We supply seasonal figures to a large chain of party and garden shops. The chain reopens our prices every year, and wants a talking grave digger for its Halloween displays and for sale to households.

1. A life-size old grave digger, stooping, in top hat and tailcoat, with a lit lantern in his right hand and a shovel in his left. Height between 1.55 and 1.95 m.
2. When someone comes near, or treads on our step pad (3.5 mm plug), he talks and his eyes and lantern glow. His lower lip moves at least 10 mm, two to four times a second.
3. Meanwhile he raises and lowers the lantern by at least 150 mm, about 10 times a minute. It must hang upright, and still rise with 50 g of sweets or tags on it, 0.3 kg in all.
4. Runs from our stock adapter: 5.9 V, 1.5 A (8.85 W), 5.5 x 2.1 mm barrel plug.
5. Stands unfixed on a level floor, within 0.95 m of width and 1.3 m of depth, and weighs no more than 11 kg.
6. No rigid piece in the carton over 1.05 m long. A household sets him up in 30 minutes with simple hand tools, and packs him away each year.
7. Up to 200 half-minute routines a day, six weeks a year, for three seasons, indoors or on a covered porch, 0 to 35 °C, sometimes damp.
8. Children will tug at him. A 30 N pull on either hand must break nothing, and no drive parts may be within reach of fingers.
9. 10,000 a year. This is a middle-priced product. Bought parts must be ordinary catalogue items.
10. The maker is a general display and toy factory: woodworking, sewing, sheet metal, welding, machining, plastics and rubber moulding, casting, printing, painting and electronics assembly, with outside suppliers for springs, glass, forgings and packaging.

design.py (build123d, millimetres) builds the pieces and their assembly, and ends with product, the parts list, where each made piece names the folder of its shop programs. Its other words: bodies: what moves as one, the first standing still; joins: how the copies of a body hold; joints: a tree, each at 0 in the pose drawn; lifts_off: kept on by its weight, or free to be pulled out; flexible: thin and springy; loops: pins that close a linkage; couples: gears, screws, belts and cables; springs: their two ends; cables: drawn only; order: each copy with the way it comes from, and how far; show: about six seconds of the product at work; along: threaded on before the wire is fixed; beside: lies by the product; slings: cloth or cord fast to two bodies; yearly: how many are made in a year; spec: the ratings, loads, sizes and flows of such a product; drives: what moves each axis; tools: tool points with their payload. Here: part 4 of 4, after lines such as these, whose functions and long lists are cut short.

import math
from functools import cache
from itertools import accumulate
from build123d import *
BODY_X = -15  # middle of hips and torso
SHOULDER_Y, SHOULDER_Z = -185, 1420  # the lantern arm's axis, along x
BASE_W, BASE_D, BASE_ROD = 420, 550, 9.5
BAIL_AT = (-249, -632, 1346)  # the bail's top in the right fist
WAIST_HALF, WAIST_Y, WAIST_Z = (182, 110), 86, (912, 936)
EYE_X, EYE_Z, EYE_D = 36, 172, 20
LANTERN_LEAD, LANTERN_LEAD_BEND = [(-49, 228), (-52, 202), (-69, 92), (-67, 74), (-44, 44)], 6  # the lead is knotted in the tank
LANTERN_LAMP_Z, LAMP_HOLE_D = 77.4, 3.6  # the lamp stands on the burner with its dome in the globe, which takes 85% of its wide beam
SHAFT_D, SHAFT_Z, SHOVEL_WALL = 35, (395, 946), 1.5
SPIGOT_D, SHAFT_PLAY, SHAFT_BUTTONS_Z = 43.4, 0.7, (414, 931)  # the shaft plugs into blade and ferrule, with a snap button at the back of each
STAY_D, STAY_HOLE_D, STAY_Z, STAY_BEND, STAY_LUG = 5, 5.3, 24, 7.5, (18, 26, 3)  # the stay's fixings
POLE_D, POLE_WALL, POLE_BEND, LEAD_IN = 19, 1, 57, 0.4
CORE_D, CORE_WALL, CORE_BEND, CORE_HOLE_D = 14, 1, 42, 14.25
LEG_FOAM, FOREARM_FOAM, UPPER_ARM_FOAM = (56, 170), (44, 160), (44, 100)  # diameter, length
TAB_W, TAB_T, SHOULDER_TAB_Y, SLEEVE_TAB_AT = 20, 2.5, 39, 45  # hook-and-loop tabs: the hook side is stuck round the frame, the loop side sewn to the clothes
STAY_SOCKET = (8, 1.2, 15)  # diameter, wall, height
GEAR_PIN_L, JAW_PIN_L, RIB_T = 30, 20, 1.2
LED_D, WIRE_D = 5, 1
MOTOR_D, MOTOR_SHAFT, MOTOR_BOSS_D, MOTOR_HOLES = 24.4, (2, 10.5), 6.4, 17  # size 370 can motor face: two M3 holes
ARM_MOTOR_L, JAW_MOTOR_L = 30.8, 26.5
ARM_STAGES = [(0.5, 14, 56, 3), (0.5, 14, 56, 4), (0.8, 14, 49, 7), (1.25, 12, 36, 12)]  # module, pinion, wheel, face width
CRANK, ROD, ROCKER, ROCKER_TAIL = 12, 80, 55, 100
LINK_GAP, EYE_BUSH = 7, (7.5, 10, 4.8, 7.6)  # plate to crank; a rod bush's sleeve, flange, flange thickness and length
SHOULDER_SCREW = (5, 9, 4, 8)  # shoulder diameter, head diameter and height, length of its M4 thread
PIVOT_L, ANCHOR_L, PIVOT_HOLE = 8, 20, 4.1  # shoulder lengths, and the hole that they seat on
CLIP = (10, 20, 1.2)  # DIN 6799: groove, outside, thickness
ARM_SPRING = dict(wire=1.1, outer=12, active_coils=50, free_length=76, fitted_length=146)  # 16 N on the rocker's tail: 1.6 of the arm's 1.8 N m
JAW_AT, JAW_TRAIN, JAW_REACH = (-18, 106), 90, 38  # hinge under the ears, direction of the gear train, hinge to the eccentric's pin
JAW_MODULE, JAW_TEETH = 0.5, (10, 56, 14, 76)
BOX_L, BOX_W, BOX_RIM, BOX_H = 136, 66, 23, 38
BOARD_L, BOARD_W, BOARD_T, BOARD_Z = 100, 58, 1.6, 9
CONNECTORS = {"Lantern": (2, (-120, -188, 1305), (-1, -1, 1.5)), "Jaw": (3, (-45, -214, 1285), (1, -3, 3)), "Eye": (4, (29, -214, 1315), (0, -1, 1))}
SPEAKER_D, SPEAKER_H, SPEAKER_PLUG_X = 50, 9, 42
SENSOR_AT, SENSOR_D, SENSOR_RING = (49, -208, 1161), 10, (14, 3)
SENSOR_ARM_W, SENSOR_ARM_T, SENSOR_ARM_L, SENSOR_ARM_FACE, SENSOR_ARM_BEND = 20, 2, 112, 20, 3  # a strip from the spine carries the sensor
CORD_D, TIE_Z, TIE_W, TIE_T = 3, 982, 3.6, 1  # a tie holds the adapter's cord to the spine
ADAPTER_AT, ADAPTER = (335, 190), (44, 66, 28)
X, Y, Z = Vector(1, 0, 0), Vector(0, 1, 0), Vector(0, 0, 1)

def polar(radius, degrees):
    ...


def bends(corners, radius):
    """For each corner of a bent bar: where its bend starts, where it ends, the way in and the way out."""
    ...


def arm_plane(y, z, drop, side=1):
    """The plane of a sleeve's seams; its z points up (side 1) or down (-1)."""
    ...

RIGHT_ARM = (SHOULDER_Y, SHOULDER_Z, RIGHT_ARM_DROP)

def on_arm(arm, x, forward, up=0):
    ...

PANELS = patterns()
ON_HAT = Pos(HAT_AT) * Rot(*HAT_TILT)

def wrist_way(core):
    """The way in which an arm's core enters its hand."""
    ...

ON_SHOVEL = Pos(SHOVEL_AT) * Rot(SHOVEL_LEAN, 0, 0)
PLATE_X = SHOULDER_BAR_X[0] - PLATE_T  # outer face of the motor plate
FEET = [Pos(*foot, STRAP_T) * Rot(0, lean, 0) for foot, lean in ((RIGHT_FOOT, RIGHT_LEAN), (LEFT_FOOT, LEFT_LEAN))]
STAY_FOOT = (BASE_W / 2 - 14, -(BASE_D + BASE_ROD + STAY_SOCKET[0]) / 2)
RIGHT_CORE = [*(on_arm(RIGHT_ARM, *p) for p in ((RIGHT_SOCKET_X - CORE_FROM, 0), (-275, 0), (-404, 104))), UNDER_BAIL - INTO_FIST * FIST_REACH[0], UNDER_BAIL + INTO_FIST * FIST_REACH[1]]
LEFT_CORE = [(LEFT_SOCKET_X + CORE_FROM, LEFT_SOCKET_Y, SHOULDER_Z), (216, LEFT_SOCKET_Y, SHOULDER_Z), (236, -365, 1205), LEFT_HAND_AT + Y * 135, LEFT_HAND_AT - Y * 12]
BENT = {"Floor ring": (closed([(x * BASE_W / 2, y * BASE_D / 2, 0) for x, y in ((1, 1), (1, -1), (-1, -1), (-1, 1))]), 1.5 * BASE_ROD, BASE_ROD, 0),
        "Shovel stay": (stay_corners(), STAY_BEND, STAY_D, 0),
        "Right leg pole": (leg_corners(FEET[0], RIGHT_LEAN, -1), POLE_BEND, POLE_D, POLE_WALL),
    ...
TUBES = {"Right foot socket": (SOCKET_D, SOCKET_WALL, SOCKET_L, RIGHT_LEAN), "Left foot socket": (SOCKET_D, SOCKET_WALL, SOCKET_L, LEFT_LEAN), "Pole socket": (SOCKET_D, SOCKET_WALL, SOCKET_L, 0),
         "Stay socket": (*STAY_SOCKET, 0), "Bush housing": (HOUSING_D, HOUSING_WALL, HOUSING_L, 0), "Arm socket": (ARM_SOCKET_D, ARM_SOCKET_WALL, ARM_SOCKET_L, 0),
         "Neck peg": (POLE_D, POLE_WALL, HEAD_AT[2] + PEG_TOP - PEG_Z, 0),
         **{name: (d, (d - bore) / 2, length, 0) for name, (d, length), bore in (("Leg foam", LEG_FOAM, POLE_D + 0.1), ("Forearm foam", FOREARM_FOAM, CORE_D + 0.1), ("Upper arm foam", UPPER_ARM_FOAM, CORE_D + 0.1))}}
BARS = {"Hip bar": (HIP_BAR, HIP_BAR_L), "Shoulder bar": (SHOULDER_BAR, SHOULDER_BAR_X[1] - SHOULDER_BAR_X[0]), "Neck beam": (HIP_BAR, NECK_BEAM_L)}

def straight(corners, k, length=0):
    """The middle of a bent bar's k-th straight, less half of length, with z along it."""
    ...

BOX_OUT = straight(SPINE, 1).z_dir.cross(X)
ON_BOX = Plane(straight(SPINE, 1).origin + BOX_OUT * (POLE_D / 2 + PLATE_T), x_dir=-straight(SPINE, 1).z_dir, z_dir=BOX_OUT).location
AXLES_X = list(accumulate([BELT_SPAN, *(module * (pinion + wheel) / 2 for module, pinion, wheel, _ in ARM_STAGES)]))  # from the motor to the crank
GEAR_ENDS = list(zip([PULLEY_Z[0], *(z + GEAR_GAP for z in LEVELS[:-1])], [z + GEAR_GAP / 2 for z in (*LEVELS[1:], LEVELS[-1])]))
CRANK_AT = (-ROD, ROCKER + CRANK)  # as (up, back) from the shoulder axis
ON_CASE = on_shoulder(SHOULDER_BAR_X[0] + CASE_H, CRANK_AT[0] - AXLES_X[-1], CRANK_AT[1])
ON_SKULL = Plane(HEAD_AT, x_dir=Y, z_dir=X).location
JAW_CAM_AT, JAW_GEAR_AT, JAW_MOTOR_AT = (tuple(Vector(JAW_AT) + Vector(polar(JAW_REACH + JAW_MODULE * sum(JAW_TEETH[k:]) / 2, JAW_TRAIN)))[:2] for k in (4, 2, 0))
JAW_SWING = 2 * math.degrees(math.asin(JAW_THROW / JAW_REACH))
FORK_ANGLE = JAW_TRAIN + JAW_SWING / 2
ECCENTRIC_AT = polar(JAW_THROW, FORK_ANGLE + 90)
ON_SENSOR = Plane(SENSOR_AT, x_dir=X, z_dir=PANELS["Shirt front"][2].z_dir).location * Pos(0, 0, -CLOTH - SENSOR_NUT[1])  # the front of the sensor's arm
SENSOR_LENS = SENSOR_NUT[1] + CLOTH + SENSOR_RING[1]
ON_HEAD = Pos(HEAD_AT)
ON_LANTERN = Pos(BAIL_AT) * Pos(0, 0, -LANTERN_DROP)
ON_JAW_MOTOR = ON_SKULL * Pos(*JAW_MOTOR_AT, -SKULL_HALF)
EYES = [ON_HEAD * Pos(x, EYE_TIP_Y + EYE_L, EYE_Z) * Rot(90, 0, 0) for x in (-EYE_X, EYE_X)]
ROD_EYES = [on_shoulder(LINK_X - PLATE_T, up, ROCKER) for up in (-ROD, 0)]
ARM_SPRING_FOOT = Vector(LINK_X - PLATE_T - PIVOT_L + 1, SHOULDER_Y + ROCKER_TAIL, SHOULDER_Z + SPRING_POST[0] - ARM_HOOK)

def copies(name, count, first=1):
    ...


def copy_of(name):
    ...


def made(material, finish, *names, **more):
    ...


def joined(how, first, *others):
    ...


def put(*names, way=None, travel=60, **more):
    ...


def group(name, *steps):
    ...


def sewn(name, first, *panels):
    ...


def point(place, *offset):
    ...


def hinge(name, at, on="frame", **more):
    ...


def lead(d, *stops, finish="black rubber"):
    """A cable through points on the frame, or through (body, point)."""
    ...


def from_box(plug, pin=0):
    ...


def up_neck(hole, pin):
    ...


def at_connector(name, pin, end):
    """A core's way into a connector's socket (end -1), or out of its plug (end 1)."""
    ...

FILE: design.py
def cores(pin, finish):
    """One core of each twin lead: pin 1 is the feed, and -1 the way back."""
    groove = [tuple(p)[:2] for start, end, way_in, way_out in bends(LANTERN_LEAD, LANTERN_LEAD_BEND) for p in (start - way_in * 4, start, end, end + way_out * 4)]
    under = arm_plane(*RIGHT_ARM).z_dir  # the lantern's lead lies under the arm's core, inside the foam
    along_core = [p for start, end, way_in, way_out in bends(RIGHT_CORE, CORE_BEND)[:2] for p in (start - way_in * 4, start, end, end + way_out * 4)]
    along_core += [straight(RIGHT_CORE, 2, -FOREARM_FOAM[1] - past).origin - under * drop for past, drop in ((-20, 0), (0, 0.3), (16, 3))]
    routes = [(*from_box("J3", pin), (-85, -70, 1180 - pin), *(point(ON_CASE, 0, 8 * pin, -ARM_MOTOR_L - back) for back in (16, 0))),
              (*from_box("J4", pin), (pin - 66, -140, 1230), *at_connector("Jaw", pin, -1)),
              (*at_connector("Jaw", pin, 1), *up_neck(0, pin), *(point(ON_JAW_MOTOR, x, y, -JAW_MOTOR_L - back) for x, y, back in ((10 + pin, -30, 8), (0, 8 * pin - 1, 10), (0, 8 * pin, 0)))),
              (*from_box("J6", pin), (-55, -110, 1250 - pin), (10, -140, 1292 - pin), *at_connector("Eye", pin, -1)),
              (*at_connector("Eye", pin, 1), *up_neck(1, pin), point(ON_HEAD, EYE_X + pin, -10, 150), *(point(EYES[1], pin, 0, z) for z in (-30, -5))),
              (point(EYES[1], pin, 0, -5), point(EYES[1], -6, pin, -22), point(EYES[0], 6, pin, -22), point(EYES[0], pin, 0, -5)),
              (*from_box("J5", pin), (-90, -160, 1260 - pin), *at_connector("Lantern", pin, -1)),
              (*at_connector("Lantern", pin, 1), (-150, -215, 1350 - pin), (-190, -225, 1335 - pin), (-222, -205, 1385 - pin),  # a slack loop at the shoulder
               *(("lantern arm", p - under * (CORE_D + WIRE_D * (2 + pin)) / 2) for p in along_core), ("lantern arm", on_arm(RIGHT_ARM, -318, 385, pin / 2 - 46)),
               *(("lantern", point(ON_LANTERN, x, pin * WIRE_D / 2, z)) for x, z in ((-62, 300), (-50, 256), (-48, 236), LANTERN_LEAD[0], *groove, LANTERN_LEAD[-1], (-41, 40), (-14, 38))),
               *(("lantern", point(ON_LANTERN, pin, 0, z)) for z in (50, LANTERN_LAMP_Z - 4))),
              (point(ON_BOX, SPEAKER_PLUG_X - pin, 0, BOARD_Z + BOARD_T), point(ON_BOX, 40, pin, 20), *(point(ON_BOX, x, 2 * pin, BOX_H - SPEAKER_H) for x in (24, 10)))]
    return [lead(WIRE_D, *route, finish=finish) for route in routes]


def arm_angle(crank):
    """How far the linkage has turned the lantern arm at an angle of the crank."""
    pin = Vector(CRANK_AT[::-1]) - Vector(polar(CRANK, crank))
    return math.degrees(math.atan2(pin.Y, pin.X) + math.acos((pin.length ** 2 + ROCKER ** 2 - ROD ** 2) / (2 * ROCKER * pin.length)))


STEEL, BLACK, ZINC, COAT, SKIN_TONE, WOOD_TONE, IRON = "structural steel S355", "#141414 paint", "zinc steel", "#54402a paint", "#c7a57e paint", "#84501f paint", "#85746c paint"
SHAFT_WAY, HAT_WAY, SENSOR_WAY = (Plane(place).z_dir for place in (ON_SHOVEL, ON_HAT, ON_SENSOR))
GEARS = ["Pulley gear", "First gear", "Second gear", "Third gear", "Output gear"]
GEAR_BODIES = ["pulley gear", "first gear", "second gear", "third gear", "crank"]
MOTOR_THREADS = [{"male": False, "d": 3, "pitch": 0.5, "from": [0, side * MOTOR_HOLES / 2, 0], "to": [0, side * MOTOR_HOLES / 2, -4]} for side in (-1, 1)]
SENSOR_THREAD = {"d": SENSOR_D, "pitch": 0.75}
ARM_MOTOR = "brushed DC motor 370, 6 V 5000 rpm 1.3 W, knurled shaft, with 100 nF suppression capacitor"
JAW_MOTOR = "brushed DC can motor 24.4 x 26.5, 6 V 5000 rpm 1.2 W, knurled shaft, with 100 nF suppression capacitor"
LANTERN_SCREW_COPIES = copies("Lantern screw", 3)

product = {
    "name": "Animatronic Halloween grave digger figure",
    "yearly": 10000,
    "pieces": {
        **made(STEEL, BLACK, *(n for n in [*BENT, *TUBES, *BARS] if "foam" not in n and n != "Bail"), "Floor strap", "Foot plate"),
        **made("steel DC01", BLACK, "Motor plate", "Box bracket", "Sensor arm"), **made(STEEL, BLACK, "Rocker"), **made(STEEL, ZINC, "Crank", "Connecting rod"), **made("cold-heading steel C10C", BLACK, "Shoulder shaft"),
        **made("spring steel", "blackened steel", "Arm spring", "Bail"), **made("zinc", "zinc", "Output gear"),
        **made("foam", "#202022 plastic", "Leg foam", "Forearm foam", "Upper arm foam"),
        **made("PVC", "#2e2628 plastic", "Right hand", "Left hand"),
        **made("HDPE", "#1d1d1f plastic", "Boot"), **made("HDPE", "#f2b48c plastic", "Globe"),
        **made("ABS", "#18181a plastic", "Gear case", "Gear case lid", "Skull right", "Skull left", "Neck plug", "Link guard", "Control box", "Control box lid"),
        **made("acetal (POM)", "#eeeadc plastic", "Motor pulley", "Pulley gear", "Second gear", "Jaw pinion", "Jaw eccentric", "Rod bush", "Shoulder bush"),
        **made("PA6", "#e4dcc0 plastic", "First gear", "Third gear", "Jaw gear", "Jaw lever"),
        **made("ABS", "#3d3935 paint", "Lantern front", "Lantern back"), **made("ABS", IRON, "Shovel blade"), **made("ABS", "#a09c9c paint", "Ferrule front", "Ferrule back"),
        **made("PVC", WOOD_TONE, "Shovel shaft"), **made("ABS", WOOD_TONE, "Fork front", "Fork back"), **made("PVC", "#4c2e1c paint", "Handle grip"),
        **made("PVC", SKIN_TONE, "Head skin", inside="#2a1412 paint"), **made("ABS", "#eadfc2 plastic", "Upper teeth", "Lower teeth"), **made("PS", "#f4f6ff plastic", "Eye"),
        **made("felt", "#1b1b1d paint", "Hat crown", "Hat brim"), **made("fabric", "#131315 paint", "Shirt front", "Right shirt collar", "Left shirt collar"),
        **made("fabric", COAT, "Hat band", *(n for n in PANELS if "coat" in n or "sleeve" in n)), **made("fabric", COAT, "Coat back", inside=BLACK),
        **made("fabric", "#5f4930 paint", *(n for n in PANELS if "lapel" in n)), **made("fabric", "#62341a paint", *(n for n in PANELS if "breeches" in n)),
        **made("FR4", "green", "Board"),
        "Arm motor": {"bought": ARM_MOTOR, "finish": ZINC, "grams": 50, "threads": MOTOR_THREADS}, "Arm motor rotor": {"bought": ARM_MOTOR, "finish": "steel", "grams": 1},
        "Jaw motor": {"bought": JAW_MOTOR, "finish": ZINC, "grams": 41, "threads": MOTOR_THREADS}, "Jaw motor rotor": {"bought": JAW_MOTOR, "finish": "steel", "grams": 1},
        "Belt": {"bought": "square rubber drive belt 1.5, inside length 100", "material": "rubber NBR", "finish": "black rubber", "grams": 0.3},  # stretched by 7%
        "Gear pin": {"bought": f"ISO2338 3x{GEAR_PIN_L}"}, "Output pin": {"bought": f"ISO2338 6x{GEAR_PIN_L}"}, "Jaw pin": {"bought": f"ISO2338 3x{JAW_PIN_L}"},
        **{name: {"bought": "TAPPING 2.9x9.5"} for name in ("Crank screw", "Guard screw", "Lantern screw", "Skull screw", "Box screw", "Bracket screw")},
        "Plate screw": {"bought": "TAPPING 2.9x13"}, "Board screw": {"bought": "TAPPING 2.9x8"},
        "Motor screw": {"bought": "ISO7045 M3x5"},  # ordered with a nylon locking patch
        "Arm screw": {"bought": "ISO4762 M5x25"}, "Arm nut": {"bought": "ISO7040 M5"}, "Link nut": {"bought": "ISO10511 M4"},
        "Crank washer": {"bought": "large washer ISO 7093, 3.2 x 9", "material": "steel", "finish": ZINC},
        "Shaft washer": {"bought": "shim washer DIN 988, 12 x 18 x 1", "material": "steel", "finish": ZINC}, "E-clip": {"bought": f"DIN6799 {CLIP[0]}"},
        **{name: {"bought": f"shoulder screw 5 x {length}, M4, 12.9", "material": "steel", "finish": "blackened steel", "threads": [{"male": True, "d": 4, "pitch": 0.7, "from": [0, 0, 0], "to": [0, 0, -SHOULDER_SCREW[3]]}]}
           for name, length in (("Shoulder screw", PIVOT_L), ("Anchor screw", ANCHOR_L))},
        "Cable tie": {"bought": "releasable cable tie 3.6 x 100", "material": "PA6", "finish": "black plastic", "flexible": True},
        **{name: {"bought": f"V spring clip with 6 mm snap button, for {tube} mm tube", "material": "spring steel", "finish": ZINC, "grams": grams, "flexible": True}
           for name, tube, grams in (("Snap button", POLE_D, 2), ("Handle button", SHAFT_D, 3), ("Blade button", round(SPIGOT_D), 3))},
        **{f"{name} connector": {"bought": f"JST SM in-line plug and socket, {ways} ways, 3 A", "material": "PA6", "finish": "black plastic"} for name, (ways, _, _) in CONNECTORS.items()},
        "Eye LED": {"bought": "LED 5", "finish": "#ffffff plastic"},
        "Lantern LED": {"bought": "amber LED 5 mm, diffused, 120 degree beam, 2 V 20 mA", "finish": "#ffb030 plastic", "grams": 0.3},
        "Speaker": {"bought": "speaker 50 mm 8 ohm 1 W", "finish": "black plastic", "grams": 22},
        "Motion sensor": {"bought": "PIR motion sensor AM312, 3.3 V, in a panel housing M10 x 0.75", "finish": "#38383a plastic", "grams": 4, "threads": [{"male": True, **SENSOR_THREAD, "from": [0, 0, -SENSOR_ARM_T], "to": [0, 0, SENSOR_LENS]}]},
        "Sensor nut": {"bought": "ISO4035 M10x0.75"},

        "Sensor ring": {"bought": "round dress nut M10 x 0.75, black", "material": "PA6", "finish": "black plastic", "threads": [{"male": False, **SENSOR_THREAD, "from": [0, 0, 0], "to": [0, 0, SENSOR_RING[1]]}]},
        **{name: {"bought": "two-part polyurethane foaming resin, 40 kg/m3", "material": "polyurethane foam resin", "finish": "#202022 plastic", "grams": grams} for name, grams in (("Crown foam", 58), ("Wrist foam", 4))},
        "Adapter": {"bought": "plug-in power adapter 5.9 V 1.5 A with 5.5 x 2.1 barrel plug", "finish": "black plastic", "grams": 90},
        "Hair": {"bought": "weft of grey synthetic hair, 50 mm pile", "material": "fabric", "finish": "#b4b4b8 paint", "grams": 20},
        **{name: {"bought": f"self-adhesive hook-and-loop tape, {TAB_W} mm", "material": "fabric", "finish": "#18181a paint"} for name in ("Waist tab", "Shoulder tab", "Sleeve tab")},
        **{name: {"bought": "hook-and-loop tape", "material": "fabric", "finish": "#18181a paint", "grams": 1} for name in ("Hat tape", "Shirt tape")},
    },
    "bodies": {
        "frame": ["Floor ring-1"],
        "arm motor": ["Arm motor rotor-1", "Motor pulley-1"],
        **{body: [copy_of(gear)] for body, gear in zip(GEAR_BODIES[:-1], GEARS)},
        "crank": ["Output gear-1", "Crank-1", "Crank washer-1", "Crank screw-1", "Shoulder screw-1", "Link nut-1"],
        "rod": ["Connecting rod-1", *copies("Rod bush", 2)],
        "lantern arm": [copy_of(n) for n in ("Shoulder shaft", "Rocker", "Arm socket", *copies("Shoulder screw", 2, 2), *copies("Link nut", 2, 2), "Shaft washer", "E-clip", "Right arm core", "Arm screw", "Arm nut", "Upper arm foam", "Forearm foam",
                                             "Right hand", "Wrist foam", "Sleeve tab", "Right top sleeve", "Right under sleeve")],
        "lantern": ["Bail-1", "Lantern front-1", "Lantern back-1", "Globe-1", "Lantern LED-1", *LANTERN_SCREW_COPIES],
        "jaw motor": ["Jaw motor rotor-1", "Jaw pinion-1"],
        "jaw gear": ["Jaw gear-1"],
        "stay": ["Shovel stay-1"],
        "jaw eccentric": ["Jaw eccentric-1"],
        "jaw": ["Jaw lever-1", "Lower teeth-1"],
    },
    "joins": [
        # All welds are MIG fillets
        *joined("weld", "Floor ring", "Floor strap", "Stay socket"),
        *joined("weld", "Foot plate-1", "Floor ring", "Floor strap", "Right foot socket"), *joined("weld", "Foot plate-2", "Floor ring", "Floor strap", "Left foot socket"),
        *joined("weld", "Hip bar", *copies("Pole socket", 3), "Hip hoop"),
        *joined("weld", "Spine", "Shoulder bar", "Neck beam", "Back rib", "Back hoop", "Sensor arm", *copies("Box bracket", 2)), *joined("weld", "Neck beam", "Pole socket-4"), *joined("weld", "Back rib", "Shoulder hoop", "Back hoop"),
        *joined("weld", "Shoulder bar", "Motor plate", "Bush housing", "Arm socket-2", "Back rib", "Shoulder hoop", "Right shoulder former", "Left shoulder former"), *joined("weld", "Rocker", "Shoulder shaft", "Arm socket-1"),
        *(join for button, pole, socket in zip(copies("Snap button", 6), ["Right leg pole", "Left leg pole"] * 2 + ["Spine", "Neck peg"], ["Right foot socket", "Left foot socket", *copies("Pole socket", 4)])
          for join in joined("snap", button, pole, socket)),
        # The boots are threaded on the poles and stand on the base
        *joined("linked", "Right leg pole", "Boot-1"), *joined("linked", "Left leg pole", "Boot-2"),
        *joined("tie", "Spine", "Cable tie"), *joined("glue", "Right leg pole", "Leg foam-1"), *joined("glue", "Left leg pole", "Leg foam-2"),
        # Gear pins and bushes are light push fits that their neighbours shut in. Pulley and pinion grip on knurls that are not drawn
        *joined("press", "Gear case", *copies("Gear pin", 3), *copies("Output pin", 2)), *joined("press", "Arm motor rotor", "Motor pulley"),
        *joined("press", "Bush housing", *copies("Shoulder bush", 2)), *joined("press", "Connecting rod", *copies("Rod bush", 2)),
        *joined("glue", "Right arm core", "Upper arm foam-1", "Forearm foam-1", "Wrist foam"), *joined("glue", "Wrist foam", "Right hand"),
        *joined("glue", "Left arm core", "Upper arm foam-2", "Forearm foam-2", "Left hand", "Handle grip"),
        *joined("glue", "Lantern front", "Lantern LED"),
        # The shovel comes apart in three: handle, shaft and blade
        *joined("snap", "Blade button", "Shovel shaft", "Shovel blade"), *joined("snap", "Handle button", "Shovel shaft", "Ferrule back"),
        *joined("glue", "Ferrule back", "Ferrule front", "Fork back"), *joined("glue", "Handle grip", "Fork back", "Left hand"), *joined("glue", "Fork back", "Fork front"),
        *joined("press", "Skull right", *copies("Jaw pin", 3)), *joined("press", "Jaw motor rotor", "Jaw pinion"), *joined("glue", "Neck plug", "Neck peg", "Head skin"),
        *joined("glue", "Crown foam", "Head skin", "Skull right", "Skull left"),
        *joined("glue", "Head skin", "Upper teeth", *copies("Eye", 2), "Hair", "Hat tape", "Right shirt collar", "Left shirt collar"), *joined("sew", "Right shirt collar", "Left shirt collar"),
        *joined("glue", "Lower teeth", "Head skin", "Jaw lever"),
        *joined("glue", "Eye-1", "Eye LED-1"), *joined("glue", "Eye-2", "Eye LED-2"), *joined("sew", "Hat crown", "Hat brim", "Hat band", "Hat tape"),
        *joined("glue", "Control box lid", "Speaker"),
        *joined("glue", "Hip hoop", *copies("Waist tab", 2)), *joined("glue", "Right shoulder former", "Shoulder tab-1"), *joined("glue", "Left shoulder former", "Shoulder tab-2"), *joined("glue", "Forearm foam-1", "Sleeve tab"),
        *joined("sew", "Right breeches front", "Right breeches back", "Left breeches front", "Waist tab-1"), *joined("sew", "Left breeches back", "Left breeches front", "Right breeches back", "Waist tab-2"),
        *joined("sew", "Coat back", "Right coat front", "Left coat front", "Right under sleeve", "Left under sleeve", *copies("Shoulder tab", 2)),
        *joined("sew", "Right coat front", "Right lapel", "Right lapel collar", "Right top sleeve", "Shirt front"),
        *joined("sew", "Left coat front", "Left lapel", "Left lapel collar", "Left top sleeve", "Shirt tape"), *joined("sew", "Shirt front", "Shirt tape"),
        *joined("sew", "Left top sleeve", "Left under sleeve"), *joined("sew", "Right top sleeve", "Right under sleeve", "Sleeve tab"),
    ],
    "joints": [
        *(hinge(body, point(ON_CASE, x, 0, sum(ends) / 2)) for body, x, ends in list(zip(GEAR_BODIES, AXLES_X, GEAR_ENDS))[::-1]),
        hinge("arm motor", point(ON_CASE, 0, 0, 0)),
        hinge("rod", point(ROD_EYES[0], 0, 0, EYE_BUSH[2]), "crank"),
        hinge("lantern arm", (PLATE_X, SHOULDER_Y, SHOULDER_Z)),
        hinge("lantern", BAIL_AT, "lantern arm", slack=True),
        hinge("jaw eccentric", point(ON_SKULL, *JAW_CAM_AT)),
        hinge("jaw", point(ON_SKULL, *JAW_AT), range=[-JAW_SWING, 0], flexes="Head skin-1"),
        hinge("jaw gear", point(ON_SKULL, *JAW_GEAR_AT)),
        hinge("jaw motor", point(ON_JAW_MOTOR, 0, 0, 0)),
        {"name": "stay", "type": "slide", "on": "frame", "moves": "stay", "at": [*STAY_FOOT, STAY_SOCKET[2] / 2], "axis": [0, 0, 1], "range": [0, STAY_SOCKET[2] - STAY_D], "lifts_off": True},  # lifted further, it leaves its socket
    ],
    "loops": [{"between": ["rod", "lantern arm"], "at": point(ROD_EYES[1], 0, 0, EYE_BUSH[2]), "axis": [1, 0, 0]},
              {"between": ["jaw", "jaw eccentric"], "type": "slot", "at": point(ON_SKULL * Pos(*JAW_CAM_AT), *ECCENTRIC_AT), "axis": [1, 0, 0], "along": [0, *polar(1, FORK_ANGLE)]}],
    "slings": [[f"Right {half} sleeve-1", "frame", "lantern arm"] for half in ("top", "under")],
    "couples": [
        *({"follows": GEAR_BODIES[k], "drive": GEAR_BODIES[k + 1], "ratio": -ARM_STAGES[k][2] / ARM_STAGES[k][1], "between": [copy_of(n) for n in GEARS[k:k + 2]]} for k in (3, 2, 1, 0)),
        {"follows": "arm motor", "drive": "pulley gear", "between": ["Motor pulley-1", "Pulley gear-1"], "belt": "Belt-1"},
        {"follows": "jaw gear", "drive": "jaw eccentric", "ratio": -JAW_TEETH[3] / JAW_TEETH[2], "between": ["Jaw gear-1", "Jaw eccentric-1"]},
        {"follows": "jaw motor", "drive": "jaw gear", "ratio": -JAW_TEETH[1] / JAW_TEETH[0], "between": ["Jaw pinion-1", "Jaw gear-1"]},
    ],
    "springs": [
        {"copy": "Arm spring-1", "from": ["frame", list(ARM_SPRING_FOOT)], "to": ["lantern arm", list(ARM_SPRING_FOOT + Z * ARM_SPRING["fitted_length"])]},
    ],
    # Crank: 2.5 mN m x 504 x 0.55, which is 3.2 N m at the shoulder; the belt slips at the peak. Jaw: 2.3 mN m x 30.4 x 0.85.
    # The jaw motor runs one way for as long as the voice sounds.
    "drives": [{"joint": "crank", "by": ["Arm motor-1", "Arm motor rotor-1"], "rated": 0.69, "peak": 1.4, "speed": 60},
               {"joint": "jaw eccentric", "by": ["Jaw motor-1", "Jaw motor rotor-1"], "rated": 0.06, "peak": 0.15, "speed": 985}],
    "tools": [{"on": "Right hand-1", "at": list(BAIL_AT), "payload_kg": 0.05}],  # beyond the lantern, which is drawn: 0.3 kg in all
    # Rails: 5.9 V 1.5 A from the adapter by J1, fuse F1, transistor Q5 (worked by switch SW1) and diode D1; 3.3 V 50 mA from regulator U1. Switch and plug are the only stop.
    # Arm motor, 0.35 A: Q1, J3. Jaw motor, 0.27 A: Q2, J4. Stalled, either takes 1.2 A and trips its own resettable fuse, F2 or F3.
    # Lantern LED, 20 mA: Q3, J5. Eye LEDs, 21 mA: Q4, J6. The leads from J4, J5 and J6 each pass an in-line connector, on its outer ways.
    # Motion sensor: J7 to the controller U2. Speaker, 0.25 A: amplifier U4, J8. J2 takes a step pad, which is sold apart. The adapter's cord has two cores, the sensor's three.
    "cables": [
        lead(CORD_D, *from_box("J1"), (66, 20, 1110), *((BODY_X + (POLE_D + CORD_D) / 2 + out, WAIST_Y, TIE_Z + up) for out, up in ((14, 45), (0, 6), (0, 3), (0, -2), (4, -8), (12, -22))), (-15, 124, 950),
             (-60, 124, 935), (-95, 125, 800), (-128, 55, 600), (-140, -25, 440), (-130, 0, 392), (-128, 9.5, 366), (-150, 8, 200), (-160, 14, 30), (-125, -5, 8), (-70, -85, 2), (-4, -98, 2), (60, -80, 2), (140, -60, 2), (210, -66, BASE_ROD + 3), (290, 0, 2), (ADAPTER_AT[0], 120, 10), (ADAPTER_AT[0], ADAPTER_AT[1] - ADAPTER[1] / 2, 14)),
        *cores(1, "#701410 plastic"), *cores(-1, "black rubber"),
        lead(2.4, *from_box("J7"), (-70, -100, 1130), *(point(ON_SENSOR, 0, 0, -back) for back in (56, 22))),
    ],
    "order": [
        put("Floor ring"), put("Floor strap", way=Z), put(*copies("Foot plate", 2), way=Z), put("Right foot socket", "Left foot socket", "Stay socket", way=Z),
        # Each boot is held up while its pole is snapped in, and then let down
        *(step for k, side in enumerate(("Right", "Left")) for step in (
            group(f"{side} leg", put(f"{side} leg pole"), put(f"Leg foam-{k + 1}", along=f"{side} leg pole-1"), put(f"Boot-{k + 1}", way=-Plane(FEET[k]).z_dir, travel=400),
                  put(f"Snap button-{k + 1}", way=-Plane(FEET[k]).z_dir), put(f"Snap button-{k + 3}", way=Z)),
            put(f"@{side} leg", way=Plane(FEET[k]).z_dir, travel=80))),
        sewn("breeches", *(n for n in PANELS if "breeches" in n)), put("@breeches", way=Z, travel=560),
        group("hips", put("Hip bar"), put(*copies("Pole socket", 2), way=-Z), put("Pole socket-3", "Hip hoop", way=Z)), put("@hips", way=Z), put(*copies("Waist tab", 2), in_place="wound"),
        group("torso", put("Spine"), put("Shoulder bar", way=Z), put("Neck beam", "Bush housing", "Arm socket-2", way=-Y), put(*copies("Box bracket", 2), way=BOX_OUT), put("Pole socket-4", way=Z), put("Motor plate", way=-X),
              put("Shoulder hoop", "Back hoop", way=Y), put("Back rib", way=(0, 1, 1)), put("Right shoulder former", "Left shoulder former", way=Z), put("Sensor arm", way=X),
              put("Snap button-5", way=-Z), put("Shoulder bush-1", way=-X), put("Shoulder bush-2", way=X, travel=20),
              group("rocker", put("Shoulder shaft"), put("Rocker", way=-X), put("Arm socket-1", way=-X)), put("@rocker", way=-X, travel=90), put("Shaft washer", way=X, travel=20), put("E-clip", way=-Z, travel=20),
              put("Link nut-3", way=Y, travel=30), put("Arm spring", way=-X), put("Shoulder screw-3", "Anchor screw", way=-X, travel=30), put("Link nut-4", way=X, travel=20),
              group("gearbox", put("Gear case"), put("Arm motor", "Arm motor rotor", way=X), put(*copies("Motor screw", 2), way=-X), put("Motor pulley", way=-X), put(*copies("Gear pin", 3), *copies("Output pin", 2), way=-X),
                    put(GEARS[0], way=-X), put("Belt", in_place="wound"), *(put(gear, way=-X) for gear in GEARS[1:]), put("Gear case lid", way=-X)),  # the belt is stretched over its pulleys
              put("@gearbox", path=[[13, 0, 0], [0, -20, 0], [20, 0, 0]]), put(*copies("Plate screw", 4), way=-X),
              put("Crank", way=-X), put("Crank washer", way=-X), put("Crank screw", way=-X),
              group("rod", put("Connecting rod"), put(*copies("Rod bush", 2), way=X)), put("@rod", way=-X),
              put("Link nut-1", way=-Y, travel=30), put("Link nut-2", way=Z, travel=30), put(*copies("Shoulder screw", 2), way=-X),
              put("Link guard", way=-X, travel=90), put(*copies("Guard screw", 3), way=X, travel=12),
              group("controls", put("Control box"), put("Board", way=BOX_OUT), put(*copies("Board screw", 4), way=BOX_OUT),
                    group("lid", put("Control box lid"), put("Speaker", way=-BOX_OUT)), put("@lid", way=BOX_OUT), put(*copies("Box screw", 4), way=BOX_OUT)),
              put("@controls", way=BOX_OUT, travel=40), put(*copies("Bracket screw", 4), way=-BOX_OUT), put("Cable tie", in_place="tied"),
              put("Motion sensor", way=-SENSOR_WAY, travel=20), put("Sensor nut", way=SENSOR_WAY, travel=20)),
        put("@torso", way=Z), put(*copies("Shoulder tab", 2), in_place="wound"),
        # The coat goes on open, before the arms; the shirt is then drawn across the sensor and closed
        sewn("coat", "Coat back", "Shirt front", "Shirt tape", *(n for n in PANELS if "coat" in n or "lapel" in n or "sleeve" in n)), put("@coat", in_place="opened"),
        put("Sensor ring", way=SENSOR_WAY, travel=20),
        # Each arm goes in at its cuff, shoulder first. The hollow fist is threaded on the bail, and the core is pushed in under the wire
        group("lantern", put("Bail"), put("Right hand", along="Bail-1"), put("Lantern front", way=-Y), put("Globe", "Lantern LED", way=Y, travel=80), put("Lantern back", way=Y, travel=80), put(*LANTERN_SCREW_COPIES, way=Y)),
        group("right arm", put("Right arm core"), put("Upper arm foam-1", along="Right arm core-1"), put("Forearm foam-1", along="Right arm core-1"), put("Sleeve tab", in_place="wound"),
              put("@lantern", way=wrist_way(RIGHT_CORE), travel=150), put("Wrist foam", in_place="poured")),
        put("@right arm", way=-X), put("Arm screw-1", way=Z, travel=30), put("Arm nut-1", way=-Z, travel=20), put("Lantern connector", way=X, travel=20),
        group("handle", put("Handle grip"), put("Left hand", way=X, travel=140), group("fork", put("Fork back"), put("Fork front", way=-Plane(ON_SHOVEL).y_dir)), put("@fork", path=[list(X * 29), list(SHAFT_WAY * -120)]),
              put("Ferrule back", way=Plane(ON_SHOVEL).y_dir), put("Ferrule front", way=-Plane(ON_SHOVEL).y_dir)),
        group("left arm", put("Left arm core"), put("Upper arm foam-2", along="Left arm core-1"), put("Forearm foam-2", along="Left arm core-1"), put("@handle", way=wrist_way(LEFT_CORE), travel=140)),
        put("@left arm", way=X),
        # Until its screw is in, the left arm swings up to take the shovel
        group("shovel", put("Shovel shaft"), put("Blade button", way=-SHAFT_WAY), put("Handle button", way=SHAFT_WAY), put("Shovel blade", way=-SHAFT_WAY)), put("@shovel", way=-SHAFT_WAY, travel=35),
        put("Arm screw-2", way=Z, travel=30), put("Arm nut-2", way=-Z, travel=20), put("Shovel stay", way=Z, travel=30),
        group("head", put("Skull right"), put("Jaw motor", "Jaw motor rotor", way=-X), put(*copies("Motor screw", 2, 3), way=X), put("Jaw pinion", way=X), put(*copies("Jaw pin", 3), way=X),
              put("Jaw gear", way=X), put("Jaw eccentric", way=X), put("Jaw lever", way=X), put("Neck peg", way=X), put("Skull left", way=X), put(*copies("Skull screw", 4), way=X),
              group("face", put("Head skin"), put("Upper teeth", path=[[0, 100, 0], [0, 0, -130]]), put("Lower teeth", path=[[0, 78, 0], [0, 0, -100]]),
                    *(step for k in (1, 2) for step in (group(f"eye {k}", put(f"Eye-{k}"), put(f"Eye LED-{k}", way=Y)), put(f"@eye {k}", way=-Y)))),
              put("@face", path=[[0, -17, 0], [0, 0, 240]]), put("Crown foam", in_place="poured"), put("Neck plug", way=-Z, travel=90), put("Snap button-6", way=-Z),
              put("Right shirt collar", way=-X), put("Left shirt collar", way=X), put("Hair", in_place="wound"), put("Hat tape", way=-Y)),
        put("@head", way=Z, travel=220), put("Jaw connector", "Eye connector", way=-Z, travel=20),
        group("hat", put("Hat crown"), put("Hat band", in_place="wound"), put("Hat brim", way=-HAT_WAY)), put("@hat", way=HAT_WAY, travel=80),
        put("Adapter", way=Z),
    ],
    "show": [{"light": True, "seconds": 0.3},
             *({"move": {"crank": 30 * k, "jaw eccentric": 360 * k, "lantern": round(-arm_angle(30 * k), 1)}, "seconds": 0.5, "steady": True} for k in range(1, 13))],
    "beside": ["Adapter-1"],
    "spec": {"grams": 8600, "size": [None, None, 1750], "volts": 5.9, "watts": 8.85},
}
